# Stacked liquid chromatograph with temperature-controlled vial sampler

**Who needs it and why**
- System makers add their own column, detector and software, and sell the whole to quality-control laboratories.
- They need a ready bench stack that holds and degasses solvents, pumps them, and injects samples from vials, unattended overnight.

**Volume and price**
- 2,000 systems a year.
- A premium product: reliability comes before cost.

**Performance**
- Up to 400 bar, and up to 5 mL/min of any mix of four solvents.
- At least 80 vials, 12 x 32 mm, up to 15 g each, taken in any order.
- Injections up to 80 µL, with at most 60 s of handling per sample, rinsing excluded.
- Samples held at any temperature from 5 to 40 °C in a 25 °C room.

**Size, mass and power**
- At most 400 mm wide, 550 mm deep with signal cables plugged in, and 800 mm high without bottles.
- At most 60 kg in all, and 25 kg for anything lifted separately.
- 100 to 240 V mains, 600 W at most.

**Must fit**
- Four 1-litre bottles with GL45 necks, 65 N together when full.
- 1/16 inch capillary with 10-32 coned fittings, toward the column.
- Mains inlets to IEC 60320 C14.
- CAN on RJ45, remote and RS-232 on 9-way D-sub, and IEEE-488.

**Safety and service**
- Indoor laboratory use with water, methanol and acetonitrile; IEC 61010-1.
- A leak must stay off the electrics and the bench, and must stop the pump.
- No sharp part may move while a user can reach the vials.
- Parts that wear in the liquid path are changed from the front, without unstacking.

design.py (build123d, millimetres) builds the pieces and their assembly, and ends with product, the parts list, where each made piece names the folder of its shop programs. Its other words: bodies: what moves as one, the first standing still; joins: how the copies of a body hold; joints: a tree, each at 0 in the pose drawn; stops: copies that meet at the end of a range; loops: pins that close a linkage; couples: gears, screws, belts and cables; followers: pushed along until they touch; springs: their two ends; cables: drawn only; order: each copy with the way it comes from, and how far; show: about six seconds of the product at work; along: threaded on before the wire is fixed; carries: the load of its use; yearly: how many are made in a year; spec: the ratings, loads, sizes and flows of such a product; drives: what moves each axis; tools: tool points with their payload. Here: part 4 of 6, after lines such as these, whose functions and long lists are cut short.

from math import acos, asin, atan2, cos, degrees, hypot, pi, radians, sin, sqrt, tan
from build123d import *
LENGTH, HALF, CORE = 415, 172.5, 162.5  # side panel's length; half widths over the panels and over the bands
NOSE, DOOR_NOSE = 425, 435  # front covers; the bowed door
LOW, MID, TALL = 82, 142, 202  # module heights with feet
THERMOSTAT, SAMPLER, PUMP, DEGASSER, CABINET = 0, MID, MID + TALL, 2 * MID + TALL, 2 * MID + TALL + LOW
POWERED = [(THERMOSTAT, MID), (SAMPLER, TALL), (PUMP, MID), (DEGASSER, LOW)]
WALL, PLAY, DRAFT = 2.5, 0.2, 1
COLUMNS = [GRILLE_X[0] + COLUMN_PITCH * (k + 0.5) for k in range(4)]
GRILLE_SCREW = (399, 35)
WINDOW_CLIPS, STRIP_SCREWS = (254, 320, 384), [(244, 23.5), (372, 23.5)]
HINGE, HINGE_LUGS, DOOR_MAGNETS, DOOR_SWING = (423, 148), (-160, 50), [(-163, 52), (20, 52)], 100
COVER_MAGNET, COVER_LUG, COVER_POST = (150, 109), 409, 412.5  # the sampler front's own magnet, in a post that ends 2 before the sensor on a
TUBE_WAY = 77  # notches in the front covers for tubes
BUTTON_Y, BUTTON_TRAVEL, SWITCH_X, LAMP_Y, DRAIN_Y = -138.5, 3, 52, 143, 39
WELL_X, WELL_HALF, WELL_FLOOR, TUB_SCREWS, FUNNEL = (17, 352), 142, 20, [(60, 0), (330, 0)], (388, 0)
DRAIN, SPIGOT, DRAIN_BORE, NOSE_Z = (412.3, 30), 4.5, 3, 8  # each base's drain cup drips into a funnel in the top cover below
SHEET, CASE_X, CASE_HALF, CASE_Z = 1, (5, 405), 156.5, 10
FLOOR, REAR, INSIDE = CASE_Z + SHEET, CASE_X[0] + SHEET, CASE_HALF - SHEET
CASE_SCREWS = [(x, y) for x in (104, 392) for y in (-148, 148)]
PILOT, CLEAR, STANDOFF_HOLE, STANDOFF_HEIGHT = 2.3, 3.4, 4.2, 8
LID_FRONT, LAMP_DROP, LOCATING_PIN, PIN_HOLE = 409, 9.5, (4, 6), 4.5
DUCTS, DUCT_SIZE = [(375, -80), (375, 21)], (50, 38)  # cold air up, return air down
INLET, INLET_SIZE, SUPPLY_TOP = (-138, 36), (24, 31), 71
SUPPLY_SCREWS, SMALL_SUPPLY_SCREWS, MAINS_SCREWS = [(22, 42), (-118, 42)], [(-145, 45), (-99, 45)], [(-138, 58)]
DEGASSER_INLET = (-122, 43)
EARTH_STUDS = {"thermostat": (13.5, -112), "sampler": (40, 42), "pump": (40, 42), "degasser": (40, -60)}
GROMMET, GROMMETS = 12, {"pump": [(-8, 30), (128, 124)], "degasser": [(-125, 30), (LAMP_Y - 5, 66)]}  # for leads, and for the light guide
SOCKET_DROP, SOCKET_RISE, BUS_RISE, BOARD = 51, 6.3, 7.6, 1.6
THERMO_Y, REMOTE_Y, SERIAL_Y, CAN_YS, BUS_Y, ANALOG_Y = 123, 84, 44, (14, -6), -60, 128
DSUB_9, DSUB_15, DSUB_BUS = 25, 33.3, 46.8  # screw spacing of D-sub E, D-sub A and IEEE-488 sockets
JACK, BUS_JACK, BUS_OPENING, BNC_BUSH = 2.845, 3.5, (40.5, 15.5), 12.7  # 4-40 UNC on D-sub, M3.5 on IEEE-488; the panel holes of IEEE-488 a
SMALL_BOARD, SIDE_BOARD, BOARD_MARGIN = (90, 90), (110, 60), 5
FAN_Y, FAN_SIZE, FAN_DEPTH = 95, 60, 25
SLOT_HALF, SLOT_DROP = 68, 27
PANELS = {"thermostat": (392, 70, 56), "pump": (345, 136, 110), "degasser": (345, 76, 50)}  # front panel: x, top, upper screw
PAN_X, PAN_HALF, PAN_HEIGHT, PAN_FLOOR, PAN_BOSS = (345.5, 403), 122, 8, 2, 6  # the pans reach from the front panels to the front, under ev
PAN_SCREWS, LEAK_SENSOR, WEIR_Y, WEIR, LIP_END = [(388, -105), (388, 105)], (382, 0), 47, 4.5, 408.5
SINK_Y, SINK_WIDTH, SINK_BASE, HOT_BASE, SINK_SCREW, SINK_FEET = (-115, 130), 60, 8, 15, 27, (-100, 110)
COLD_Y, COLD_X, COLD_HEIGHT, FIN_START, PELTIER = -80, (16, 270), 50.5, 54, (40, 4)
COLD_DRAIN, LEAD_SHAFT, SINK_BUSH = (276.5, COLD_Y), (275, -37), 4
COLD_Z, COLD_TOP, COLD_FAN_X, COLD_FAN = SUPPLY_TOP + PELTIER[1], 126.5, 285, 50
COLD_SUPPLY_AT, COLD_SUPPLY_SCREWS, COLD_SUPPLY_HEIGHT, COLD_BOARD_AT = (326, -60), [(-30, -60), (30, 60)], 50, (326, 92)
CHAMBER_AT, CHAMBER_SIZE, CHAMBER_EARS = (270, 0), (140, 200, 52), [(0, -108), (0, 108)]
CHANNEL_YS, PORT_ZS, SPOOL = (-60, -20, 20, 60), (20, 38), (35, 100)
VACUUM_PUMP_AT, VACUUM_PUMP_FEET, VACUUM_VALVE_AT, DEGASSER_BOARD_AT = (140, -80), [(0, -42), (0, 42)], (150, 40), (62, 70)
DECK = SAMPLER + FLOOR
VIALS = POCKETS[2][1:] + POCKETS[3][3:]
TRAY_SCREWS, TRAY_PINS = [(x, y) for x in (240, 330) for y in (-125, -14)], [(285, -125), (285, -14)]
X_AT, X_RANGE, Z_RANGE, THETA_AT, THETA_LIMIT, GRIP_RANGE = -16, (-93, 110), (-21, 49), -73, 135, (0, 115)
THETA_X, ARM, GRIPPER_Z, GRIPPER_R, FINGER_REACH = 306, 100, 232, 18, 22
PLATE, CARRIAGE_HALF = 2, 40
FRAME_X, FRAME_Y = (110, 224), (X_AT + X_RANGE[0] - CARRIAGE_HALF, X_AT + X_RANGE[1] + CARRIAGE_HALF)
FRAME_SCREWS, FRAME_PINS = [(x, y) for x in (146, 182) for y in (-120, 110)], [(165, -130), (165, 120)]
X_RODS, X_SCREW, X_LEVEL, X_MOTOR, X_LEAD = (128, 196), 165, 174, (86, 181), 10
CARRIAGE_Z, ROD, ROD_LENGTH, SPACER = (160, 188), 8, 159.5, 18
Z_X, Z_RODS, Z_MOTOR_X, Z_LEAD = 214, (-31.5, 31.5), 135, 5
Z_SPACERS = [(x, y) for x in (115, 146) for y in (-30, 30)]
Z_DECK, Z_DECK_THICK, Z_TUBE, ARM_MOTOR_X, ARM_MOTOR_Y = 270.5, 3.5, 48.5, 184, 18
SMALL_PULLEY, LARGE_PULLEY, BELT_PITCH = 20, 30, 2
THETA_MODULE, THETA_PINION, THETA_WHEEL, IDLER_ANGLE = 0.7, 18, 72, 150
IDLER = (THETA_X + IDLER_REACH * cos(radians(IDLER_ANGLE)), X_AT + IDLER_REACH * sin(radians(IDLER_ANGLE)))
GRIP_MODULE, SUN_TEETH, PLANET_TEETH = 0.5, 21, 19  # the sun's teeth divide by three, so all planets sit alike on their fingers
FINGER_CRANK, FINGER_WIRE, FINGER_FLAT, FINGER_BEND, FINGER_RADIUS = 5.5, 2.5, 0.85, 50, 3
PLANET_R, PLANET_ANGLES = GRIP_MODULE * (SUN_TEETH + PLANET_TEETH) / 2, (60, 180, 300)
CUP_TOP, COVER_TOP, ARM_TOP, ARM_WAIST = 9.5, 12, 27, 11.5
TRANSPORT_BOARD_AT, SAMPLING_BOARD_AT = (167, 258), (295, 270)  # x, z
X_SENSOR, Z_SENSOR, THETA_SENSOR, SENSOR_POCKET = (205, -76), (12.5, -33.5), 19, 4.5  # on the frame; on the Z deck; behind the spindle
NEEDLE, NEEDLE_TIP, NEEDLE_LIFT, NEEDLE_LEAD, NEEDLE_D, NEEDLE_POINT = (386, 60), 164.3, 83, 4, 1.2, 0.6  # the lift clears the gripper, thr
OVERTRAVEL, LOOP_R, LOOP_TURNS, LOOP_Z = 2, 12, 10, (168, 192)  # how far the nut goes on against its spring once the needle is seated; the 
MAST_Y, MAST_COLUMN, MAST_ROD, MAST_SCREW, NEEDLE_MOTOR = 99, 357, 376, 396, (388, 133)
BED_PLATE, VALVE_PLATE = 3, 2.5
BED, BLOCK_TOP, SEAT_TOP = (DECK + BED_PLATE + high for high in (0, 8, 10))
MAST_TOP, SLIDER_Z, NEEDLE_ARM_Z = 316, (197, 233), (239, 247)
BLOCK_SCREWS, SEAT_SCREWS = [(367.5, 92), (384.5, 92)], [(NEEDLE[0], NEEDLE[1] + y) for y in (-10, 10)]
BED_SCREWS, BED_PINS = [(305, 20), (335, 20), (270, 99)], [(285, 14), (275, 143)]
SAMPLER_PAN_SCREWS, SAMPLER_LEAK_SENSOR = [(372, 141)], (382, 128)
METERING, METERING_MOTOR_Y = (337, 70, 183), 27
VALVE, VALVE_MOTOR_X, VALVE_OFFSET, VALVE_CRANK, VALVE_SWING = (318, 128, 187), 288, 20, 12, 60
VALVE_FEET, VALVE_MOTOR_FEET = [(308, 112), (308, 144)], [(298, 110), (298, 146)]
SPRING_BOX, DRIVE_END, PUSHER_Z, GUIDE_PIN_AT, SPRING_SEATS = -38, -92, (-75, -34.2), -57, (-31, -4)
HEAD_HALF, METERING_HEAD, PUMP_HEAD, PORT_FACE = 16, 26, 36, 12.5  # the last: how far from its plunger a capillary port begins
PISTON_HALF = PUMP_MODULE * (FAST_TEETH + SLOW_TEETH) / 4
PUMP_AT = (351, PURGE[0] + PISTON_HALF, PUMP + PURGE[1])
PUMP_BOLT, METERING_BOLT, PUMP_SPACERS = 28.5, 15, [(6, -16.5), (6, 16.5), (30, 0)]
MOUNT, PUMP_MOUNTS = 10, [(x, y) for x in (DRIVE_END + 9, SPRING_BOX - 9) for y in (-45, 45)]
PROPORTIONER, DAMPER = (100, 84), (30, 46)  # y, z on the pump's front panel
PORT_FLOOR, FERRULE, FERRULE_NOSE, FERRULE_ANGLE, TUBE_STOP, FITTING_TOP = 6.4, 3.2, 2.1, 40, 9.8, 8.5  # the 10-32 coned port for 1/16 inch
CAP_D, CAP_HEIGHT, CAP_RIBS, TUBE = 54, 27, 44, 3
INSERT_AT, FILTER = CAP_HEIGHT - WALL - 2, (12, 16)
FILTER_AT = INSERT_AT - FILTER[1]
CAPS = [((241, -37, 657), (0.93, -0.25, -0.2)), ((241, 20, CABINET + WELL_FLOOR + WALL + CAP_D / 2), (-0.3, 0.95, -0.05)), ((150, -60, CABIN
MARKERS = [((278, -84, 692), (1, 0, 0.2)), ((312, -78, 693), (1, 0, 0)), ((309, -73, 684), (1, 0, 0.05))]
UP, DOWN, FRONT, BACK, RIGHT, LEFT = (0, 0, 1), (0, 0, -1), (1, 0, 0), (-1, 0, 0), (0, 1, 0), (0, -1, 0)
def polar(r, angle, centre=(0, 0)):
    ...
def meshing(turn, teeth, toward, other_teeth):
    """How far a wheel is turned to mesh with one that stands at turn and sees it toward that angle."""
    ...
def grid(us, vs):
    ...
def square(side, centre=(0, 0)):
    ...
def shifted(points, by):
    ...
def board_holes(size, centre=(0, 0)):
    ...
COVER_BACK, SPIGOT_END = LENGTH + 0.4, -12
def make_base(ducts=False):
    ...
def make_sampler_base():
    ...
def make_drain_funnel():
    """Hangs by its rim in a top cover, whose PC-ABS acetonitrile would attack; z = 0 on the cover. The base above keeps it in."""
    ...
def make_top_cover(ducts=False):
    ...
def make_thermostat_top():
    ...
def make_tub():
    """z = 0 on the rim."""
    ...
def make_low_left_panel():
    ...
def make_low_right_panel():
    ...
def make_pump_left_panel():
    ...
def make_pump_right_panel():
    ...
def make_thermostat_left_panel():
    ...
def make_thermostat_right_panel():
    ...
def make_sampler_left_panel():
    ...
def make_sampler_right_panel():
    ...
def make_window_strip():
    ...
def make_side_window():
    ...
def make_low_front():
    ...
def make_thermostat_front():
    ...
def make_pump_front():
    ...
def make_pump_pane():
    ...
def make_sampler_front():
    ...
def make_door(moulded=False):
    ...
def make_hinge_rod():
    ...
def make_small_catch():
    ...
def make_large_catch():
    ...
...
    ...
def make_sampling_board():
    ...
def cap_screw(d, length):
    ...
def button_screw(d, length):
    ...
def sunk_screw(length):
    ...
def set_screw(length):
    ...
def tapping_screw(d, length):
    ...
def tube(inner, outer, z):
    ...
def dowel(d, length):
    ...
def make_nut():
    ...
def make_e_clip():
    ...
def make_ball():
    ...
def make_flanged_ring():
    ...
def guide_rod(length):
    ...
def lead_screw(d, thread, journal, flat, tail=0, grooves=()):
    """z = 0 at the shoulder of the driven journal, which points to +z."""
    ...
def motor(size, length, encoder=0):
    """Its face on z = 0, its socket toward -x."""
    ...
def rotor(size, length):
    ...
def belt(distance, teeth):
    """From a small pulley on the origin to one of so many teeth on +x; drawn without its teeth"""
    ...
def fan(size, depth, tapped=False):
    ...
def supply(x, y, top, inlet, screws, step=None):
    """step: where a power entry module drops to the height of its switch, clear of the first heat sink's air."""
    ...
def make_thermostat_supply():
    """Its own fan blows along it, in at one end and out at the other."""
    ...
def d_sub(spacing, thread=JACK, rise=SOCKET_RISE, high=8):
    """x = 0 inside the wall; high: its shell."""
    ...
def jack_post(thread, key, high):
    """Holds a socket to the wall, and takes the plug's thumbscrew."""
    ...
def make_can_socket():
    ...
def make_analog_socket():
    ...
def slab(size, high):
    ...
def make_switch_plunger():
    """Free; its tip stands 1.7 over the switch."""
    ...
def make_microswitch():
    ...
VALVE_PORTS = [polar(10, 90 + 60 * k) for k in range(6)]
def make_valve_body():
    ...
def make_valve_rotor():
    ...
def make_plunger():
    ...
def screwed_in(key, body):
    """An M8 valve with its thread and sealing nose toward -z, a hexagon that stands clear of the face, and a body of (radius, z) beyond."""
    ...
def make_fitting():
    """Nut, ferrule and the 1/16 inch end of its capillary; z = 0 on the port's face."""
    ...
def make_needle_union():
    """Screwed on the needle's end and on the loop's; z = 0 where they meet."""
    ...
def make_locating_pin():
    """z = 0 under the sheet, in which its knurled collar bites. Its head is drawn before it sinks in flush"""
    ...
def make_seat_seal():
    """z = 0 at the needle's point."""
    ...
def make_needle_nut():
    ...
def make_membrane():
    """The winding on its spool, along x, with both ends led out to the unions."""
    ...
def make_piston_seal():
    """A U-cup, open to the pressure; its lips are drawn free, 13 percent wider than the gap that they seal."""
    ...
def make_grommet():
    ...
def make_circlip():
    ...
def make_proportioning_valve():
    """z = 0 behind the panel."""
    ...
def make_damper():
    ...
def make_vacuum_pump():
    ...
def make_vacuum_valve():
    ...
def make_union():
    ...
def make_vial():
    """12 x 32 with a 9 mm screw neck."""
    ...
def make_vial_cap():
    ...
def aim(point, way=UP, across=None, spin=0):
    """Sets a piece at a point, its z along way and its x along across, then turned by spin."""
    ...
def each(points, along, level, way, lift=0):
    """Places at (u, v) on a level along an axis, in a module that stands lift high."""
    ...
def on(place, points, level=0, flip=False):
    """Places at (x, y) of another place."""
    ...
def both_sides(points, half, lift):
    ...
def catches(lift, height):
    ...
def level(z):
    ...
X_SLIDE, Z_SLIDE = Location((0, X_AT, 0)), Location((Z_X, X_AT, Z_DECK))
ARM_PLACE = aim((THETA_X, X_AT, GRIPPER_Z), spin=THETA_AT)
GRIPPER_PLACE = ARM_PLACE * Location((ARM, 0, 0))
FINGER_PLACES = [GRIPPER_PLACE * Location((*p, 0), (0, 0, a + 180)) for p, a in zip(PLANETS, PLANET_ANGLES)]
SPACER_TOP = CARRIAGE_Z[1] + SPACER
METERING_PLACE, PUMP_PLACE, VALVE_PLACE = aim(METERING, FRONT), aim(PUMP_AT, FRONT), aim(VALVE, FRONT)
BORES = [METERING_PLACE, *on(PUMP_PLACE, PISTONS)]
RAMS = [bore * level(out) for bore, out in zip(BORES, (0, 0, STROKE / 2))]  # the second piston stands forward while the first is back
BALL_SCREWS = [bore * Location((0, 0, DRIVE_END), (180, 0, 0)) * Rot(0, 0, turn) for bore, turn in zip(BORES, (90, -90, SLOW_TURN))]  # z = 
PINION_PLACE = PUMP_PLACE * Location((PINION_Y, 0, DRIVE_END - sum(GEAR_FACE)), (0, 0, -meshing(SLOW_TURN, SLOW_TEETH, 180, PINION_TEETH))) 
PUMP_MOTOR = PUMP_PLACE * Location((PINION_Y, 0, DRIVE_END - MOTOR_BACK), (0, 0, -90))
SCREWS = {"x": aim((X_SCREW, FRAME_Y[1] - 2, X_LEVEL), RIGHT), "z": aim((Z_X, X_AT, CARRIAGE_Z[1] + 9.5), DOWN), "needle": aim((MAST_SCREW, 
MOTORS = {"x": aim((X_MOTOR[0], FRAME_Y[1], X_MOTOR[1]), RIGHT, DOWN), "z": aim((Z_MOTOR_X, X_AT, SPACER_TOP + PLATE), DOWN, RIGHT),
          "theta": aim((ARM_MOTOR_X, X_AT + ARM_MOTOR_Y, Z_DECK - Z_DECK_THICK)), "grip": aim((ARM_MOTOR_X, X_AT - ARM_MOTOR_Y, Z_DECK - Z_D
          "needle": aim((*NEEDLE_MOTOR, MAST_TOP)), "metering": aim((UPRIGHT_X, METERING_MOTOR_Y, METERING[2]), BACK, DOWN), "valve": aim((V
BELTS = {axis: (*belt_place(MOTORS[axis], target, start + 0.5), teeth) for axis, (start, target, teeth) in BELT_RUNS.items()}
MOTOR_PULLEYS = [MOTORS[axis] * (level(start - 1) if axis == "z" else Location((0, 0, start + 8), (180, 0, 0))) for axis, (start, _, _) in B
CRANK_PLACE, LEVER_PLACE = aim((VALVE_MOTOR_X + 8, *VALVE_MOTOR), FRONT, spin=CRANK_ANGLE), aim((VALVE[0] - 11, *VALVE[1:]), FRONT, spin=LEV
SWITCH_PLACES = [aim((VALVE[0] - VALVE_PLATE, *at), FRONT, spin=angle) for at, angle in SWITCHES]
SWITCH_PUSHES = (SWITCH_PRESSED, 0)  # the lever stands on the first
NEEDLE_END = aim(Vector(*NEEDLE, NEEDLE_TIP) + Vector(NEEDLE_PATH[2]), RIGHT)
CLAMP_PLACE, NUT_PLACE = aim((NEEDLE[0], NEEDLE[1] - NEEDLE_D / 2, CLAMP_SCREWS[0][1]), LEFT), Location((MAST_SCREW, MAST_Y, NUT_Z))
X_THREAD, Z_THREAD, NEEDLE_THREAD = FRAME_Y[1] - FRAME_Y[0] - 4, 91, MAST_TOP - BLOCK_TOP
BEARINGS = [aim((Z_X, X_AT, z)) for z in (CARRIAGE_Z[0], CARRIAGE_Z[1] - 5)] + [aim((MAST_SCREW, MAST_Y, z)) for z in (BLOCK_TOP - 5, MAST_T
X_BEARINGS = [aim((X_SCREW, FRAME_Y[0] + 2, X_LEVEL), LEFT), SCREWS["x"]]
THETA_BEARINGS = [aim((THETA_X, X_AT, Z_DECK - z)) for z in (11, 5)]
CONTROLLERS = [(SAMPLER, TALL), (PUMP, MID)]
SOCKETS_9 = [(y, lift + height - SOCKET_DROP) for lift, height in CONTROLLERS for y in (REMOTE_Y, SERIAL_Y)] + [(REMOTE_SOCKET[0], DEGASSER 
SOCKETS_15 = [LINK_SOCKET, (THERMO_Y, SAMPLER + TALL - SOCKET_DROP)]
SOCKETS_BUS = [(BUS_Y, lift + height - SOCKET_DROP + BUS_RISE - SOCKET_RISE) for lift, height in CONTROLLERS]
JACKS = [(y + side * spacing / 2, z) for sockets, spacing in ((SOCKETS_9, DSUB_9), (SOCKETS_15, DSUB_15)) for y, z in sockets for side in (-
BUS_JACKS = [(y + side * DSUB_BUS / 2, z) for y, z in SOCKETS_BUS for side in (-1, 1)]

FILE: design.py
BOARDS = [(aim((*COLD_BOARD_AT, CASE_Z + STANDOFF_HEIGHT)), SMALL_BOARD), (aim((*DEGASSER_BOARD_AT, DEGASSER + CASE_Z + STANDOFF_HEIGHT)), SMALL_BOARD),
          (aim((TRANSPORT_BOARD_AT[0], FRAME_Y[1] + STANDOFF_HEIGHT, TRANSPORT_BOARD_AT[1]), RIGHT), SIDE_BOARD), (aim((SAMPLING_BOARD_AT[0], CASE_HALF - STANDOFF_HEIGHT, SAMPLING_BOARD_AT[1]), LEFT), SIDE_BOARD)]
PANS = [level(z) for z in (BED, PUMP + FLOOR, DEGASSER + FLOOR)]
CHAMBER_PLACE, PUMP_PANEL = aim((*CHAMBER_AT, DEGASSER + FLOOR)), PANELS["pump"][0]
SENSORS = [aim((*X_SENSOR, DECK + PLATE)), Z_SLIDE * Location((*Z_SENSOR, -SENSOR_POCKET)), Z_SLIDE * Location((*THETA_SENSOR_AT, -SENSOR_POCKET), (0, 0, 90)),
           *(aim((MAST_COLUMN + COLUMN / 2, MAST_Y, z), FRONT) for z in (SLIDER_Z[0] + 6, MAST_TOP - 8)), aim((METERING[0] + GUIDE_PIN_AT, METERING[1], METERING[2] + METERING_HALF), spin=90)]
THERMOMETERS = [aim((COLUMNS[3] + SINK_WIDTH / 2, COLD_Y, SUPPLY_TOP - 8), FRONT), aim((COLD_X[1] - 3, COLD_Y - 5, COLD_TOP - 6), RIGHT)]
CUT_OUTS = [*(aim((x, SINK_Y[0], SUPPLY_TOP - HOT_BASE / 2), LEFT) for x in COLUMNS), aim((COLD_X[1] - 8, COLD_Y + 5, COLD_TOP - 14), LEFT)]
SINK_SCREW_PLACES = each(shifted(COLD_SCREWS, (0, COLD_Y)), "Z", COLD_Z + SINK_BASE, UP)
FITTINGS = [*(METERING_PLACE * aim((0, PORT_FACE, z), RIGHT) for z in PORTS_AT), PUMP_PLACE * aim((PUMP_PORT[0], -PORT_FACE, PUMP_PORT[1]), LEFT), aim((SEAT_X[0], *SEAT_PORT), BACK)]
STUD_PLACES = [aim((*at, z + CASE_Z)) for at, (z, _) in zip(EARTH_STUDS.values(), POWERED)]
CLIP_PLACES = [SCREWS["x"] * level(-X_THREAD - 5.7), SCREWS["z"] * level(37.5), SCREWS["x"] * level(14.5), SCREWS["needle"] * level(14.5), BALL_SCREWS[0] * level(11.5), ARM_PLACE * level(CLIP_GROOVE[1][0])]
CAP_PLACES = [aim(at, way) for at, way in CAPS]

if __name__ == "__main__":
    base, sampler_base, top_cover, thermostat_top, tub = make_base(), make_sampler_base(), make_top_cover(), make_thermostat_top(), make_tub()
    low_left, low_right, low_front, small_catch, large_catch = make_low_left_panel(), make_low_right_panel(), make_low_front(), make_small_catch(), make_large_catch()
    push_rod, light_pipe, lid, slot_cover, leak_pan_piece, adapter = make_push_rod(), make_light_pipe(), make_lid(), make_slot_cover(), make_leak_pan(), make_air_adapter()
    sheet_screw, long_screw, m3x12, m3x6, m3x8, m4x8, m4x12, m4x30 = tapping_screw(2.9, 6.5), tapping_screw(2.9, 16), button_screw(3, 12), button_screw(3, 6), button_screw(3, 8), button_screw(4, 8), button_screw(4, 12), cap_screw(4, 30)
    hot_sink, peltier, exhaust_fan, module_fan, sink_screw = make_hot_sink(), slab((PELTIER[0],) * 2, PELTIER[1]), fan(FAN_SIZE, FAN_DEPTH, True), fan(FAN_SIZE, FAN_DEPTH), cap_screw(3, 25)
    main_supply, standoff, union, can_socket = supply(96, (-152, 30), SUPPLY_TOP, INLET, SUPPLY_SCREWS), tube(3, STANDOFF_HOLE, (0, STANDOFF_HEIGHT)), make_union(), make_can_socket()
    socket_9, socket_15, socket_bus, sensor, leak_sensor, hall = d_sub(DSUB_9), d_sub(DSUB_15), d_sub(DSUB_BUS, BUS_JACK, BUS_RISE, 12.2), slab((6, 4), 3), dowel(5, 9), slab((4, 3), 1.5)
    vial, vial_cap, septum, bottle_cap, cap_insert, marker = make_vial(), make_vial_cap(), lathe_piece([(0, 31), (4.5, 31), (4.5, 32), (0, 32)]), make_bottle_cap(), make_cap_insert(), tube(TUBE, 5.5, (-6, 6))
    servo, servo_rotor, small_servo, small_rotor, stepper, stepper_rotor = motor(42, 40, 14), rotor(42, 40), motor(35, 32, 14), rotor(35, 32), motor(42, 48), rotor(42, 48)
    small_pulley, large_pulley, spacer, sleeve, e_clip = make_small_pulley(), make_large_pulley(), make_spacer(), make_stop_sleeve(), make_e_clip()
    inner_ring, outer_ring, flanged_ring, thin_inner, thin_outer = tube(5, 8.5, (0, 5)), tube(9.1, 16, (0, 5)), make_flanged_ring(), tube(15, 17.9, (0, 5)), tube(18.4, 24, (0, 5))
    x_rod, rod, bush, small_bush, nut, washer = guide_rod(FRAME_Y[1] - FRAME_Y[0]), guide_rod(ROD_LENGTH), tube(ROD + 0.05, BUSH + 0.02, (0, BUSH_LENGTH)), tube(SHAFT + 0.04, 7.02, (0, 5)), tube(8.06, NUT, (0, NUT_LENGTH)), tube(4.3, 9, (0, 0.8))
    planet, finger, finger_cap, cup_screw, spindle_screw, magnet = make_planet(), make_finger(), make_finger_cap(), tapping_screw(2.2, 19), sunk_screw(6), dowel(4, 2)
    ball_screw, ball_nut, pusher, ball, guide_pin = lead_screw(8, 30, 29, 15, grooves=[26.5]), tube(8.06, BALL_NUT[0], (PUSHER_Z[0], PUSHER_Z[0] + BALL_NUT[1])), make_pusher(), make_ball(), dowel(4, 12)
    plunger, support, seal, spring, fitting = make_plunger(), make_support_ring(), make_piston_seal(), make_return_spring(), make_fitting()
    inlet_filter = lathe_piece([(0, 0), (FILTER[0] / 2, 0), (FILTER[0] / 2, FILTER[1] - 4), (3, FILTER[1]), (TUBE / 2, FILTER[1]), (TUBE / 2, 4), (0, 4)])
    grub, microswitch, m2x8, m3x10, mount, metering_bolt, pump_bolt = set_screw(4), make_microswitch(), cap_screw(2, 8), button_screw(3, 10), tube(4, 15, (0, MOUNT)), cap_screw(4, 75), cap_screw(5, 85)
    m4x5, m4x10, grommet, switch_plunger, cut_out = button_screw(4, 5), button_screw(4, 10), make_grommet(), make_switch_plunger(), slab((15, 7), 4)
    stud, earth_tag, earth_nut = lathe_piece([(0, 0), (2, 0), (2, 9.5), (1.55, 10), (0, 10)]), tube(4.3, 8, (SHEET, SHEET + 1.2)), make_nut()
    drain_cup, drain_funnel, membrane, pump_spacer, m4x35, floor_screw, foot_screw = make_drain_cup(), make_drain_funnel(), make_membrane(), make_pump_spacer(), cap_screw(4, 35), tapping_screw(2.9, 9.5), sunk_screw(10)
    jack, bus_jack, locating_pin, guide = jack_post(JACK, 4.75, 4.8), jack_post(BUS_JACK, 6, 6), make_locating_pin(), tube(3.2, CERAMIC_GUIDE[0], (GUIDE_Z, GUIDE_Z + CERAMIC_GUIDE[1]))
    sink_bush = lathe_piece([(1.55, -1), (2.45, -1), (2.45, 0), (3.5, 0), (3.5, SINK_BUSH), (1.55, SINK_BUSH)])
    assembly = Compound(children=[
        *[level(z) * base for z in (THERMOSTAT, PUMP, CABINET)],  # Base
        level(SAMPLER) * sampler_base,  # Sampler base-1
        level(DEGASSER) * base,  # Degasser base-1
        *[level(z) * top_cover for z in (PUMP, DEGASSER)],  # Top cover
        level(SAMPLER) * thermostat_top,  # Thermostat top-1
        level(CABINET) * top_cover,  # Degasser top-1
        level(CABINET + LOW) * tub,  # Tub-1
        level(THERMOSTAT) * make_thermostat_left_panel(),  # Thermostat left panel-1
        level(THERMOSTAT) * make_thermostat_right_panel(),  # Thermostat right panel-1
        level(SAMPLER) * make_sampler_left_panel(),  # Sampler left panel-1
        level(SAMPLER) * make_sampler_right_panel(),  # Sampler right panel-1
        level(PUMP) * make_pump_left_panel(),  # Pump left panel-1
        level(PUMP) * make_pump_right_panel(),  # Pump right panel-1
        level(DEGASSER) * low_left,  # Degasser left panel-1
        level(DEGASSER) * low_right,  # Degasser right panel-1
        level(CABINET) * low_left,  # Low left panel-1
        level(CABINET) * low_right,  # Low right panel-1
        level(THERMOSTAT) * make_thermostat_front(),  # Thermostat front-1
        level(SAMPLER) * make_sampler_front(),  # Sampler front-1
        level(PUMP) * make_pump_front(),  # Pump front-1
        level(PUMP) * make_pump_pane(),  # Pump pane-1
        *[level(z) * low_front for z in (DEGASSER, CABINET)],  # Low front
        *[place * large_catch for z in (THERMOSTAT, PUMP) for place in catches(z, MID)],  # Large catch
        *[place * small_catch for z in (DEGASSER, CABINET) for place in catches(z, LOW)],  # Small catch
        level(SAMPLER) * make_window_strip(),  # Window strip-1
        level(SAMPLER) * make_side_window(),  # Side window-1
        level(SAMPLER) * make_door(),  # Door-1
        aim((HINGE[0], -HALF + 0.5, SAMPLER + HINGE[1]), RIGHT) * make_hinge_rod(),  # Hinge rod-1
        *[place * magnet for place in each(DOOR_MAGNETS, "X", NOSE - WALL, FRONT, SAMPLER)],  # Door magnet
        *[place * hall for place in each(DOOR_MAGNETS, "X", NOSE - WALL - 2, BACK, SAMPLER)],  # Hall sensor
        *[place * hall for place in each([COVER_MAGNET], "X", COVER_LUG, FRONT, SAMPLER)],  # Hall sensor
        *[place * magnet for place in each([COVER_MAGNET], "X", COVER_POST, FRONT, SAMPLER)],  # Cover magnet
        *[place * long_screw for place in both_sides([GRILLE_SCREW], HALF - 4, THERMOSTAT) + each(STRIP_SCREWS, "Y", 4 - HALF, LEFT, SAMPLER)],  # Cover screw
        *[Location((0, BUTTON_Y, z)) * push_rod for z, _ in POWERED],  # Push rod
        *[Location((0, LAMP_Y, z + height)) * light_pipe for z, height in POWERED],  # Light pipe
        level(THERMOSTAT) * make_waste_outlet(),  # Waste outlet-1
        *[level(z) * drain_cup for z in (SAMPLER, PUMP, DEGASSER, CABINET)],  # Drain cup
        *[aim((*DRAIN, z)) * drain_funnel for z in (SAMPLER, PUMP, DEGASSER, CABINET)],  # Drain funnel
        *[place * floor_screw for place in each(TUB_SCREWS, "Z", 5.5, DOWN, CABINET)],  # Tub screw
        *[place * bottle_cap for place in CAP_PLACES],  # Bottle cap
        *[place * level(INSERT_AT) * cap_insert for place in CAP_PLACES],  # Cap insert
        *[place * level(FILTER_AT) * inlet_filter for place in CAP_PLACES],  # Inlet filter
        aim(*MARKERS[0]) * marker,  # Yellow marker-1
        aim(*MARKERS[1]) * marker,  # Blue marker-1
        aim(*MARKERS[2]) * marker,  # Green marker-1
        level(THERMOSTAT) * make_thermostat_case(),  # Thermostat case-1
        level(SAMPLER) * make_sampler_case(),  # Sampler case-1
        level(PUMP) * make_pump_case(),  # Pump case-1
        level(DEGASSER) * make_degasser_case(),  # Degasser case-1
        level(SAMPLER) * make_thermostat_lid(),  # Thermostat lid-1
        *[level(z + height) * lid for z, height in POWERED[1:]],  # Lid
        level(THERMOSTAT) * make_thermostat_panel(),  # Thermostat panel-1
        level(PUMP) * make_pump_panel(),  # Pump panel-1
        level(DEGASSER) * make_degasser_panel(),  # Degasser panel-1
        *[aim((CASE_X[0], 0, z + height - SLOT_DROP), BACK) * slot_cover for z, height in CONTROLLERS],  # Slot cover
        *[place * sheet_screw for z, height in CONTROLLERS for place in each(grid((-SLOT_HALF, SLOT_HALF), [height - SLOT_DROP]), "X", CASE_X[0] - SHEET, BACK, z)],  # Slot screw
        *[place * sheet_screw for z, _ in POWERED for place in each(CASE_SCREWS, "Z", FLOOR, UP, z)],  # Case screw
        *[place * sheet_screw for z, height in POWERED for place in both_sides(lid_screws(height), LID_HALF, z)],  # Lid screw
        *[place * sheet_screw for name, z in zip(PANELS, (THERMOSTAT, PUMP, DEGASSER)) for place in both_sides(panel_screws(name), CASE_HALF, z)],  # Panel screw
        level(SAMPLER) * make_sampler_lower_foam(),  # Sampler lower foam-1
        level(SAMPLER + board_level(TALL)) * make_sampler_upper_foam(),  # Sampler upper foam-1
        level(PUMP) * make_pump_lower_foam(),  # Pump lower foam-1
        level(PUMP + board_level(MID)) * make_pump_upper_foam(),  # Pump upper foam-1
        *[level(z) * main_supply for z, _ in CONTROLLERS],  # Supply
        level(DEGASSER) * supply(96, (-152, -72), 66, DEGASSER_INLET, SMALL_SUPPLY_SCREWS),  # Degasser supply-1
        level(THERMOSTAT) * supply(66, (-152, -122), 64, INLET, MAINS_SCREWS, 36),  # Mains unit-1
        aim((*COLD_SUPPLY_AT, FLOOR)) * make_thermostat_supply(),  # Thermostat supply-1
        *[place * m3x6 for (z, _), points in zip(POWERED, (MAINS_SCREWS, SUPPLY_SCREWS, SUPPLY_SCREWS, SMALL_SUPPLY_SCREWS)) for place in each(points, "X", CASE_X[0], BACK, z)],  # Supply screw
        *[place * m3x6 for place in each(shifted(COLD_SUPPLY_SCREWS, COLD_SUPPLY_AT), "Z", CASE_Z, DOWN)],  # Supply screw
        *[place * stud for place in STUD_PLACES],  # Earth stud
        *[place * earth_tag for place in STUD_PLACES],  # Earth tag
        *[place * level(SHEET + 1.2) * earth_nut for place in STUD_PLACES],  # Earth nut
        *[place * grommet for name, z in (("pump", PUMP), ("degasser", DEGASSER)) for place in each(GROMMETS[name], "X", PANELS[name][0], FRONT, z)],  # Grommet
        *[aim((REAR, FAN_Y, z + FLOOR + FAN_SIZE / 2), FRONT) * module_fan for z, _ in CONTROLLERS],  # Fan
        level(SAMPLER + board_level(TALL)) * make_sampler_board(),  # Sampler board-1
        level(PUMP + board_level(MID)) * make_pump_board(),  # Pump board-1
        BOARDS[0][0] * make_thermostat_board(),  # Thermostat board-1
        BOARDS[1][0] * make_degasser_board(),  # Degasser board-1
        BOARDS[2][0] * make_transport_board(),  # Transport board-1
        BOARDS[3][0] * make_sampling_board(),  # Sampling board-1
        *[place * standoff for board, size in BOARDS for place in on(board, board_holes(size), -STANDOFF_HEIGHT)],  # Standoff
        *[place * m3x6 for board, size in BOARDS for place in on(board, board_holes(size), BOARD)],  # Board screw
        *[Location((REAR, y, z)) * socket_9 for y, z in SOCKETS_9],  # Socket DE9
        *[Location((REAR, y, z)) * socket_15 for y, z in SOCKETS_15],  # Socket DA15
        *[Location((REAR, y, z)) * socket_bus for y, z in SOCKETS_BUS],  # Bus socket
        *[Location((REAR, y, z + height - SOCKET_DROP)) * can_socket for z, height in CONTROLLERS for y in CAN_YS],  # CAN socket
        Location((REAR, ANALOG_Y, PUMP + MID - SOCKET_DROP)) * make_analog_socket(),  # Analog socket-1
        *[place * jack for place in each(JACKS, "X", CASE_X[0], BACK)],  # Jack post
        *[place * bus_jack for place in each(BUS_JACKS, "X", CASE_X[0], BACK)],  # Bus jack post
        PANS[0] * make_sampler_leak_pan(),  # Sampler leak pan-1
        *[place * leak_pan_piece for place in PANS[1:]],  # Leak pan
        *[place * Location((*at, PAN_FLOOR)) * leak_sensor for place, at in zip(PANS, (SAMPLER_LEAK_SENSOR, LEAK_SENSOR, LEAK_SENSOR))],  # Leak sensor
        *[place * m3x10 for place in on(PANS[0], SAMPLER_PAN_SCREWS, PAN_BOSS)],  # Pan screw
        *[place * floor_screw for pan in PANS[1:] for place in on(pan, PAN_SCREWS, PAN_BOSS)],  # Wide pan screw
        *[place * floor_screw for place in on(CHAMBER_PLACE, CHAMBER_EARS, CHAMBER_WALL)],  # Chamber screw
        *[place * sheet_screw for place in each(shifted(VACUUM_PUMP_FEET, VACUUM_PUMP_AT) + shifted([(0, -16), (0, 16)], VACUUM_VALVE_AT), "Z", FLOOR + 3, UP, DEGASSER)],  # Floor screw
        *[Location((x, 0, FLOOR)) * hot_sink for x in COLUMNS],  # Hot sink
        *[place * m3x8 for place in each(sink_feet(), "Z", CASE_Z, DOWN)],  # Sink foot screw
        *[Location((x, COLD_Y, SUPPLY_TOP)) * peltier for x in COLUMNS],  # Peltier element
        Location((0, COLD_Y, COLD_Z)) * make_cold_sink(),  # Cold sink-1
        THERMOMETERS[0] * sensor,  # Hot sensor-1
        THERMOMETERS[1] * sensor,  # Cold sensor-1
        *[place * cut_out for place in CUT_OUTS],  # Thermal cut-out
        *[place * sink_bush for place in SINK_SCREW_PLACES],  # Sink bush
        *[place * level(SINK_BUSH) * sink_screw for place in SINK_SCREW_PLACES],  # Sink screw
        *[aim((x, INSIDE, EXHAUST_Z), LEFT) * exhaust_fan for x in COLUMNS],  # Exhaust fan
        *[place * m3x8 for place in each(EXHAUST_SCREWS, "Y", CASE_HALF, RIGHT)],  # Fan screw
        level(THERMOSTAT) * make_cold_tub(),  # Cold tub-1
        level(THERMOSTAT) * make_cold_cover(),  # Cold cover-1
        aim((COLD_FAN_X, COLD_Y, COLD_TOP - COLD_FAN / 2), FRONT) * fan(COLD_FAN, 20),  # Cold fan-1
        *[place * adapter for place in each(DUCTS, "Z", SAMPLER, UP)],  # Air adapter
        CHAMBER_PLACE * make_vacuum_chamber(),  # Vacuum chamber-1
        CHAMBER_PLACE * make_chamber_floor(),  # Chamber floor-1
        *[CHAMBER_PLACE * aim((x, y, z), (x / abs(x), 0, 0)) * union for _, x, _, _, _, ports in CHAMBER_HOLES for y, z in ports],  # Union
        *[CHAMBER_PLACE * Location((0, y, SPOOL_Z)) * membrane for y in CHANNEL_YS],  # Membrane
        aim((*VACUUM_PUMP_AT, DEGASSER + FLOOR)) * make_vacuum_pump(),  # Vacuum pump-1
        aim((*VACUUM_VALVE_AT, DEGASSER + FLOOR)) * make_vacuum_valve(),  # Vacuum valve-1
        Location() * make_tray_base(),  # Tray base-1

        *[place * sheet_screw for place in each(TRAY_SCREWS, "Z", DECK + TRAY_WALL, UP)],  # Tray screw
        *[place * locating_pin for place in each(FRAME_PINS + BED_PINS + TRAY_PINS, "Z", DECK - SHEET, UP)],  # Locating pin
        Location() * make_vial_tray(),  # Vial tray-1
        *[Location((*p, VIAL_Z)) * vial for p in VIALS],  # Vial
        *[Location((*p, VIAL_Z)) * vial_cap for p in VIALS],  # Vial cap
        *[Location((*p, VIAL_Z)) * septum for p in VIALS],  # Septum
        Location() * make_transport_frame(),  # Transport frame-1
        *[place * sheet_screw for place in each(FRAME_SCREWS, "Z", DECK + PLATE, UP) + each(BED_SCREWS, "Z", BED, UP)],  # Frame screw
        *[aim((x, FRAME_Y[0], X_LEVEL), RIGHT) * x_rod for x in X_RODS],  # X rod
        *[place * m4x8 for y, way in ((FRAME_Y[0] - PLATE, LEFT), (FRAME_Y[1] + PLATE, RIGHT)) for place in each(grid(X_RODS, [X_LEVEL]), "Y", y, way)],  # Rod screw
        *[X_SLIDE * Location((Z_X, y, CARRIAGE_Z[0] + ROD_LENGTH + under)) * m4x8 for y, under in zip(Z_RODS, (PLATE, 0.8))],  # Rod screw
        X_SLIDE * Location((Z_X, Z_RODS[0], CARRIAGE_Z[0] + ROD_LENGTH)) * make_z_flag(),  # Z flag-1
        X_SLIDE * Location((Z_X, Z_RODS[1], CARRIAGE_Z[0] + ROD_LENGTH)) * washer,  # Stop washer-1
        *[place * sleeve for place in on(X_SLIDE, grid([Z_X], Z_RODS), CARRIAGE_Z[1])],  # Stop sleeve
        *[place * rod for place in on(X_SLIDE, grid([Z_X], Z_RODS), CARRIAGE_Z[0]) + [aim((MAST_ROD, MAST_Y, MAST_TOP - ROD_LENGTH))]],  # Guide rod
        *[aim((x, X_AT + y, X_LEVEL), RIGHT) * bush for x in X_RODS for y in (-CARRIAGE_HALF, CARRIAGE_HALF - BUSH_LENGTH)],  # Bush
        *[Z_SLIDE * Location((0, y, z)) * bush for y in Z_RODS for z in (-Z_TUBE, -BUSH_LENGTH)],  # Bush
        *[Location((MAST_ROD, MAST_Y, z)) * bush for z in (SLIDER_Z[0], SLIDER_Z[1] - BUSH_LENGTH)],  # Bush
        X_SLIDE * make_x_carriage(),  # X carriage-1
        SCREWS["x"] * lead_screw(8, X_THREAD, 16.5, 5, 7, [-X_THREAD - 5.75, 14.5]),  # X screw-1
        aim((X_SCREW, X_AT + CARRIAGE_HALF - 2.5, X_LEVEL), LEFT) * tube(8.06, NUT, (0, X_NUT_LENGTH)),  # X nut-1
        SCREWS["z"] * lead_screw(8, Z_THREAD, 40, 0, grooves=[37.5]),  # Z screw-1
        Z_SLIDE * level(-Z_TUBE) * nut,  # Z nut-1
        SCREWS["needle"] * lead_screw(8, NEEDLE_THREAD, 16.5, 5, 5, [14.5]),  # Needle screw-1
        NUT_PLACE * make_needle_nut(),  # Needle nut-1
        NUT_PLACE * aim((0, *NUT_PIN), RIGHT) * dowel(4, 6),  # Nut pin-1
        Location((MAST_SCREW, MAST_Y, SPRING_FLOOR)) * make_needle_spring(),  # Needle spring-1
        *[place * e_clip for place in CLIP_PLACES],  # E-clip
        ARM_PLACE * level(CIRCLIP_GROOVE[1][0]) * make_circlip(),  # Circlip-1
        BALL_SCREWS[0] * tube(SHAFT + 0.1, 8, (0, 2)),  # Spacer ring-1
        *[place * inner_ring for place in X_BEARINGS],  # Flanged bearing inner
        *[place * flanged_ring for place in X_BEARINGS],  # Flanged bearing outer
        *[place * inner_ring for place in BEARINGS],  # Bearing inner
        *[place * outer_ring for place in BEARINGS],  # Bearing outer
        *[place * level(THRUST_Z[0]) * inner_ring for place in BORES],  # Thrust bearing inner
        *[place * level(THRUST_Z[0]) * outer_ring for place in BORES],  # Thrust bearing outer
        *[place * thin_inner for place in THETA_BEARINGS],  # Theta bearing inner
        *[place * thin_outer for place in THETA_BEARINGS],  # Theta bearing outer
        *[MOTORS[axis] * servo for axis in ("x", "z")],  # Servo
        *[MOTORS[axis] * servo_rotor for axis in ("x", "z")],  # Servo rotor
        *[MOTORS[axis] * small_servo for axis in ("theta", "grip")],  # Arm servo
        *[MOTORS[axis] * small_rotor for axis in ("theta", "grip")],  # Arm servo rotor
        *[MOTORS[axis] * stepper for axis in ("needle", "metering", "valve")],  # Stepper
        *[place * stepper_rotor for place in (MOTORS["needle"], MOTORS["metering"], CRANK_PLACE * level(-8))],  # Stepper rotor
        *[place * m3x6 for axis, thick in (("x", PLATE), ("z", PLATE), ("metering", BED_PLATE), ("valve", PLATE)) for place in on(MOTORS[axis], square(NEMA_17), thick)],  # Motor screw
        *[place * m3x8 for axis in ("theta", "grip") for place in on(MOTORS[axis], square(NEMA_14), Z_DECK_THICK)],  # Arm motor screw
        *[place * m3x10 for place in on(MOTORS["needle"], square(NEMA_17), TOP_PLATE)],  # Mast screw
        *[place * foot_screw for place in each(BLOCK_SCREWS, "Z", DECK + 0.04, DOWN)],  # Mast foot screw
        *[place * m3x12 for place in each(SEAT_SCREWS, "Z", SEAT_TOP - 2, UP)],  # Seat screw
        *[place * small_pulley for place in MOTOR_PULLEYS + [ARM_PLACE * level(UPPER_PULLEY), ARM_PLACE * Location((0, 0, ARM_BELT + 8), (180, 0, 0))]],  # Small pulley
        *[place * large_pulley for place in (SCREWS["x"] * level(5), SCREWS["z"] * Location((0, 0, 9.5), (180, 0, 0)), SCREWS["needle"] * level(5), BALL_SCREWS[0] * level(2))],  # Large pulley
        BELTS["x"][0] * belt(*BELTS["x"][1:]),  # X belt-1
        BELTS["z"][0] * belt(*BELTS["z"][1:]),  # Z belt-1
        BELTS["theta"][0] * belt(*BELTS["theta"][1:]),  # Theta belt-1
        BELTS["grip"][0] * belt(*BELTS["grip"][1:]),  # Grip belt-1
        BELTS["needle"][0] * belt(*BELTS["needle"][1:]),  # Needle belt-1
        BELTS["metering"][0] * belt(*BELTS["metering"][1:]),  # Metering belt-1
        ARM_PLACE * level(ARM_BELT + 0.5) * belt(ARM, SMALL_PULLEY),  # Arm belt-1
        X_SLIDE * level(SPACER_TOP) * make_z_motor_plate(),  # Z motor plate-1
        *[place * spacer for place in on(X_SLIDE, Z_SPACERS, CARRIAGE_Z[1])],  # Spacer
        *[place * pump_spacer for place in on(PUMP_PLACE, PUMP_SPACERS, DRIVE_END, True)],  # Pump spacer
        *[place * m4x30 for place in on(X_SLIDE, Z_SPACERS, SPACER_TOP + PLATE)],  # Spacer screw
        *[place * m4x35 for place in on(PUMP_PLACE, PUMP_SPACERS, DRIVE_END - MOTOR_BACK, True)],  # Pump spacer screw
        Z_SLIDE * make_z_carriage(),  # Z carriage-1
        Location((*IDLER, Z_DECK)) * make_idler_pin(),  # Idler pin-1
        aim((*IDLER, Z_DECK), spin=meshing(THETA_AT, THETA_WHEEL, IDLER_ANGLE, THETA_PINION)) * make_theta_idler(),  # Theta idler-1
        ARM_PLACE * level(DECK_ABOVE) * make_theta_wheel(),  # Theta wheel-1
        ARM_PLACE * make_theta_spindle(),  # Theta spindle-1
        *[ARM_PLACE * level(z) * small_bush for z in (ARM_UNDER - 3, DECK_ABOVE + 0.8)],  # Spindle bush
        ARM_PLACE * make_drive_shaft(),  # Drive shaft-1
        ARM_PLACE * make_arm(),  # Arm-1
        *[place * spindle_screw for place in on(ARM_PLACE, SPINDLE_SCREWS, ARM_TOP)],  # Spindle screw
        ARM_PLACE * make_arm_cover(),  # Arm cover-1
        on(ARM_PLACE, [COVER_SCREW], CUP_TOP, True)[0] * tapping_screw(2.2, 9.5),  # Arm cover screw-1
        GRIPPER_PLACE * make_gripper_cup(),  # Gripper cup-1
        *[place * cup_screw for place in on(GRIPPER_PLACE, CUP_SCREWS, 0, True)],  # Cup screw
        GRIPPER_PLACE * Rot(0, 0, PLANET_ANGLES[0] + 180 / SUN_TEETH) * make_sun_wheel(),  # Sun wheel-1
        *[place * planet for place in FINGER_PLACES],  # Planet
        *[place * finger for place in FINGER_PLACES],  # Finger
        *[place * Location((FINGER_CRANK, 0, 0)) * finger_cap for place in FINGER_PLACES],  # Finger cap
        *[place * sensor for place in SENSORS],  # Home sensor
        Location() * make_sampling_bed(),  # Sampling bed-1
        Location() * make_mast_foot(),  # Mast foot-1
        Location() * make_needle_seat(),  # Needle seat-1
        Location((*NEEDLE, NEEDLE_TIP)) * make_seat_seal(),  # Seat seal-1
        Location((MAST_COLUMN, MAST_Y, BLOCK_TOP)) * make_mast_column(),  # Mast column-1
        Location() * make_mast_plate(),  # Mast plate-1
        aim((MAST_COLUMN, MAST_Y, BED + 4.4), DOWN) * cap_screw(4, 12),  # Column screw-1
        *[place * m4x12 for place in each(grid((MAST_COLUMN, MAST_ROD), [MAST_Y]), "Z", MAST_TOP + TOP_PLATE, UP)],  # Plate screw
        Location() * make_needle_arm(),  # Needle arm-1
        Location((*NEEDLE, NEEDLE_TIP)) * make_needle(),  # Needle-1
        NEEDLE_END * make_needle_union(),  # Needle union-1
        CLAMP_PLACE * make_needle_clamp(),  # Needle clamp-1
        *[place * m3x8 for place in each(CLAMP_SCREWS, "Y", NEEDLE[1] - NEEDLE_D / 2 - CLAMP_PLATE[1], LEFT)],  # Clamp screw
        Location() * make_valve_bracket(),  # Valve bracket-1
        Location() * make_valve_motor_bracket(),  # Valve motor bracket-1
        *[place * m3x6 for place in each(VALVE_FEET, "Z", BED + VALVE_PLATE, UP) + each(VALVE_MOTOR_FEET, "Z", BED + PLATE, UP)],  # Bracket screw
        VALVE_PLACE * make_valve_body(),  # Injection valve-1
        LEVER_PLACE * level(11) * make_valve_rotor(),  # Valve rotor-1
        *[place * m3x8 for place in each(VALVE_SCREWS, "X", VALVE[0] - VALVE_PLATE, BACK) + on(METERING_PLACE, METERING_SCREWS, DRIVE_END - BED_PLATE, True)],  # Unit screw
        LEVER_PLACE * make_valve_lever(),  # Valve lever-1
        CRANK_PLACE * make_valve_crank(),  # Valve crank-1
        CRANK_PLACE * Location((VALVE_CRANK, 0, 6)) * dowel(4, 10),  # Crank pin-1
        *[place * microswitch for place in SWITCH_PLACES],  # Microswitch
        *[place * Location((0, -push, 0)) * switch_plunger for place, push in zip(SWITCH_PLACES, SWITCH_PUSHES)],  # Switch plunger
        *[place * m2x8 for place in each(SWITCH_SCREWS, "X", VALVE[0] - VALVE_PLATE - SWITCH_THICK, BACK)],  # Switch screw
        LEVER_PLACE * aim((-6.5, 0, 3), BACK) * grub,  # Set screw-1
        *[place * aim((flat + 4, 0, z), FRONT) * grub for place, flat, z in ((CRANK_PLACE, SHAFT_FLAT, 3), (BALL_SCREWS[1], SHAFT_FLAT, 4.5), (BALL_SCREWS[2], SHAFT_FLAT, 4.5), (PINION_PLACE, 2.7, 4.5))],  # Set screw
        METERING_PLACE * make_metering_housing(),  # Metering housing-1
        METERING_PLACE * make_metering_spring_box(),  # Metering spring box-1
        METERING_PLACE * make_metering_head(),  # Metering head-1
        *[place * metering_bolt for place in on(METERING_PLACE, METERING_BOLTS, METERING_HEAD)],  # Metering bolt
        *[place * level(-15) * ball_screw for place in BALL_SCREWS],  # Ball screw
        *[place * ball_nut for place in RAMS],  # Ball nut
        *[place * pusher for place in RAMS],  # Pusher
        *[place * level(SPRING_SEATS[0] - 4.5) * ball for place in RAMS],  # Ball
        *[place * aim((0, PIN_FOOT, GUIDE_PIN_AT), RIGHT) * guide_pin for place in RAMS],  # Guide pin
        *[place * plunger for place in RAMS],  # Plunger
        *[place * level(SPRING_SEATS[0]) * spring for place in RAMS[:2]],  # Return spring
        RAMS[2] * level(SPRING_SEATS[0]) * make_second_spring(),  # Second spring-1
        *[place * support for place in BORES],  # Support ring
        *[place * guide for place in BORES],  # Plunger guide
        *[place * level(SUPPORT_SPIGOT[1]) * seal for place in BORES],  # Piston seal
        *[place * fitting for place in FITTINGS],  # Fitting
        PUMP_PLACE * make_pump_housing(),  # Pump housing-1
        PUMP_PLACE * make_pump_spring_box(),  # Pump spring box-1
        PUMP_PLACE * make_pump_head(),  # Pump head-1
        *[place * pump_bolt for place in on(PUMP_PLACE, PUMP_BOLTS, PUMP_HEAD)],  # Pump bolt
        BALL_SCREWS[1] * make_fast_gear(),  # Fast gear-1
        BALL_SCREWS[2] * make_slow_gear(),  # Slow gear-1
        PINION_PLACE * make_pump_pinion(),  # Pump pinion-1
        PUMP_PLACE * level(DRIVE_END - MOTOR_BACK) * make_pump_motor_plate(),  # Pump motor plate-1
        PUMP_MOTOR * motor(56, 56, 14),  # Pump motor-1
        PINION_PLACE * level(sum(GEAR_FACE) - MOTOR_BACK) * rotor(56, 56),  # Pump motor rotor-1
        *[place * m4x8 for place in on(PUMP_MOTOR, square(NEMA_23), PUMP_PLATE)],  # Pump motor screw
        *[place * mount for place in each(shifted(PUMP_MOUNTS, PUMP_AT), "Z", FLOOR, UP, PUMP)],  # Rubber mount
        *[place * m4x5 for place in each(shifted(PUMP_MOUNTS, PUMP_AT), "Z", CASE_Z, DOWN, PUMP)],  # Mount screw
        *[place * m4x10 for place in each(shifted(PUMP_MOUNTS, PUMP_AT), "Z", FLOOR + MOUNT + 6, UP, PUMP)],  # Pump foot screw
        PUMP_PLACE * aim((PISTON_HALF, -HEAD_HALF, PORTS_AT[0]), LEFT) * screwed_in(14, [(6, 5), (6, 10), (12.5, 10), (12.5, 40), (5, 42)]),  # Inlet valve-1
        PUMP_PLACE * aim((PISTON_HALF, HEAD_HALF, PORTS_AT[1]), RIGHT) * screwed_in(14, [(6.5, 5), (6.5, 17), (3.2, 18), (3.2, 23)]),  # Outlet valve-1
        PUMP_PLACE * Location((-PISTON_HALF, 0, PUMP_HEAD)) * screwed_in(14, [(7, 5), (7, 30), (11, 30), (10, 45, 2)]),  # Purge valve-1
        aim((PUMP_PANEL - SHEET, PROPORTIONER[0], PUMP + PROPORTIONER[1]), FRONT) * make_proportioning_valve(),  # Proportioning valve-1
        aim((PUMP_PANEL - SHEET, DAMPER[0], PUMP + DAMPER[1]), FRONT) * make_damper(),  # Damper-1
        *[place * m3x6 for place in each(wet_screws(), "X", PUMP_PANEL, FRONT, PUMP)],  # Valve screw
    ])


# ---------------------------------------------------------------- cables, tubes and capillaries
def run(d, finish, *points):
    """A cable or tube from corner to corner, each rounded as widely as its legs allow. A corner is (x, y, z) on the frame, or (body, x, y, z)."""
    spots, carriers = [Vector(*p[-3:]) for p in points], [p[0] if len(p) == 4 else "frame" for p in points]
    legs = [b - a for a, b in zip(spots, spots[1:])]
    marks = [(carriers[0], spots[0], legs[0])]
    for k, (before, after) in enumerate(zip(legs, legs[1:]), 1):
        reach = min(before.length * (0.9 if k == 1 else 0.5), after.length * (0.9 if k == len(legs) - 1 else 0.5))
        marks += [(carriers[k], spots[k] - before.normalized() * reach, before), (carriers[k], spots[k] + after.normalized() * reach, after)]
    marks = [mark for mark, following in zip(marks, marks[1:] + [(None, spots[-1])]) if (following[1] - mark[1]).length > 0.5 * d or mark is marks[0]] + [(carriers[-1], spots[-1], legs[-1])]
    return {"d": d, "finish": finish, "through": [[body, [round(v, 2) for v in at], [round(v, 3) for v in way.normalized()]] for body, at, way in marks]}


def along(place, *heights):
    return [tuple((place * level(z)).position) for z in heights]


def riding(body, *points):
    return [(body, *p) for p in points]


BOARD_PLACES = {"sampler": level(SAMPLER + board_level(TALL)), "pump": level(PUMP + board_level(MID)), **{name: place for name, (place, _) in zip(("thermostat", "degasser", "transport", "sampling"), BOARDS)}}


def lead(board, plug, d, *points, finish="black rubber"):
    """From a plug on a board."""
    return run(d, finish, *along(BOARD_PLACES[board] * Location(PLUGS[board][plug]), BOARD + 1, BOARD + 4 + 2 * d), *points)


PIN_PITCH = 2.5


def pair(board, plug, d, *points):
    """A red and a black core side by side, d wide in all: supply and return, or a motor's two phases."""
    marks = lead(board, plug, d, *points)["through"]
    ways = [Vector(way) for *_, way in marks]
    sides = [Plane(origin=(0, 0, 0), z_dir=ways[0]).x_dir]
    for before, after in zip(ways, ways[1:]):
        sides.append(sides[-1] - (before + after) * (sides[-1].dot(after) / (1 + before.dot(after))))
    apart = [PIN_PITCH, *[d / 2] * (len(marks) - 2), PIN_PITCH]  # the cores part at their terminals
    return [{"d": d / 2, "finish": finish, "through": [[body, [round(v, 2) for v in Vector(at) + side * sign * gap / 2], way] for (body, at, way), side, gap in zip(marks, sides, apart)]}
            for finish, sign in (("red rubber", 1), ("black rubber", -1))]


def flex(*points):
    return run(0.6, AMBER, *points)


def capillary(*points):
    return run(0.8, "stainless steel", *points)


def valve_port(k):
    return along(VALVE_PLACE * Location(VALVE_PORTS[k]), 46, 50)


def sample_loop():
    """0.9 m of 0.8 x 0.4 capillary, which holds 115 uL, from the metering head to the needle. Its coil round the needle's screw is a spring that takes up the lift at 140 MPa either way."""
    steps, z = 4 * LOOP_TURNS, NEEDLE_END.position.Z
    coil = [("frame" if k < steps / 2 + 2 else "needle", *polar(LOOP_R * sqrt(2), 90 * k - 45, (MAST_SCREW, MAST_Y)), LOOP_Z[0] + (LOOP_Z[1] - LOOP_Z[0]) * k / steps) for k in range(steps - 1)]
    return capillary(*along(FITTINGS[1], FITTING_TOP, 17), (367, 77, 210), (370, 82, 170), (384, MAST_Y - LOOP_R, LOOP_Z[0]), *coil,
                     *riding("needle", (MAST_SCREW - LOOP_R, MAST_Y - LOOP_R, LOOP_Z[1]), (*LOOP_HOLE, 204), (*LOOP_HOLE, z - 7), (*LOOP_HOLE, z), *along(NEEDLE_END, 5)))

def solvent_line(k):
    """From a bottle cap round the tub and over its rim to a membrane's upper union; from its lower union down to the proportioning valve."""
    y, floor, channel = -TUBE_WAY - 5.4 + 3.6 * k, CABINET + WELL_FLOOR + 7, CHANNEL_YS[k]
    loop = [[(335, -58, 678), (372, -50, 698), (358, -34, 668), (316, -25, 632), (262, -50, 600), (190, -95, 604), (187, -88, 646), (224, -87, 677)],
            [(226, 88, 620), (272, 92, 636), (330, 20, 672), (374, -40, 694), (360, -62, 668), (318, -70, 634), (250, -116, 630), (200, -100, 622), (212, -80, 660), (256, -76, 690)],
            [(186, -40, 656), (286, 10, 656), (345, -20, 678), (375, -52, 688), (352, -92, 660), (314, -132, 634), (236, -128, 608), (213, -84, 640), (256, -74, 680)],
            [(310, -80, 664), (356, -60, 689), (376, -30, 684), (340, 10, 652), (310, 70, 610), (190, 100, floor + 2), (170, -10, 610), (218, -62, 662), (268, -66, 686), (315, -68, 689)]][k]
    marked = along(aim(*MARKERS[k]), -16, -7, 7, 16) if k < 3 else []
    (low, high), mouth = (DEGASSER + FLOOR + z for z in PORT_ZS), CHAMBER_AT[0] + CHAMBER_SIZE[0] / 2 + UNION_OUT
    down, port = TUBE_WAY - 5.4 + 3.6 * k, square(22, (PROPORTIONER[0], PUMP + PROPORTIONER[1]))[k]
    return [run(TUBE, "clear", *along(CAP_PLACES[k], FILTER_AT + 6, CAP_HEIGHT + 6, CAP_HEIGHT + 24), *loop, *marked, (358, y, 689), (394, y, 674), (418, y, 654), (418, y, high + 22), (418, y, high + 6),
                (402 + 3.2 * k, y + 10, high - 4), (394 + 3.2 * k, channel, high), (mouth, channel, high)),
            run(TUBE, "clear", (mouth, channel, low), (401 - 3.2 * k, channel, low), (405 - 3.2 * k, down - 4, low + 14 - 3 * k), (418, down, low + 6), (418, down, low - 12), (418, down, DEGASSER - 34), (385, *port), (362, *port))]


def drain(start, top, lift, *points):
    """From the spigot under a funnel into the drain cup of the same module."""
    return run(6, "clear", (*start, top + SPIGOT_END), *points, (*DRAIN, lift + CASE_Z))


def to_lamp(top):
    return [(x, LAMP_Y, top - LAMP_DROP) for x in (396, 404, LENGTH - 5.4)]
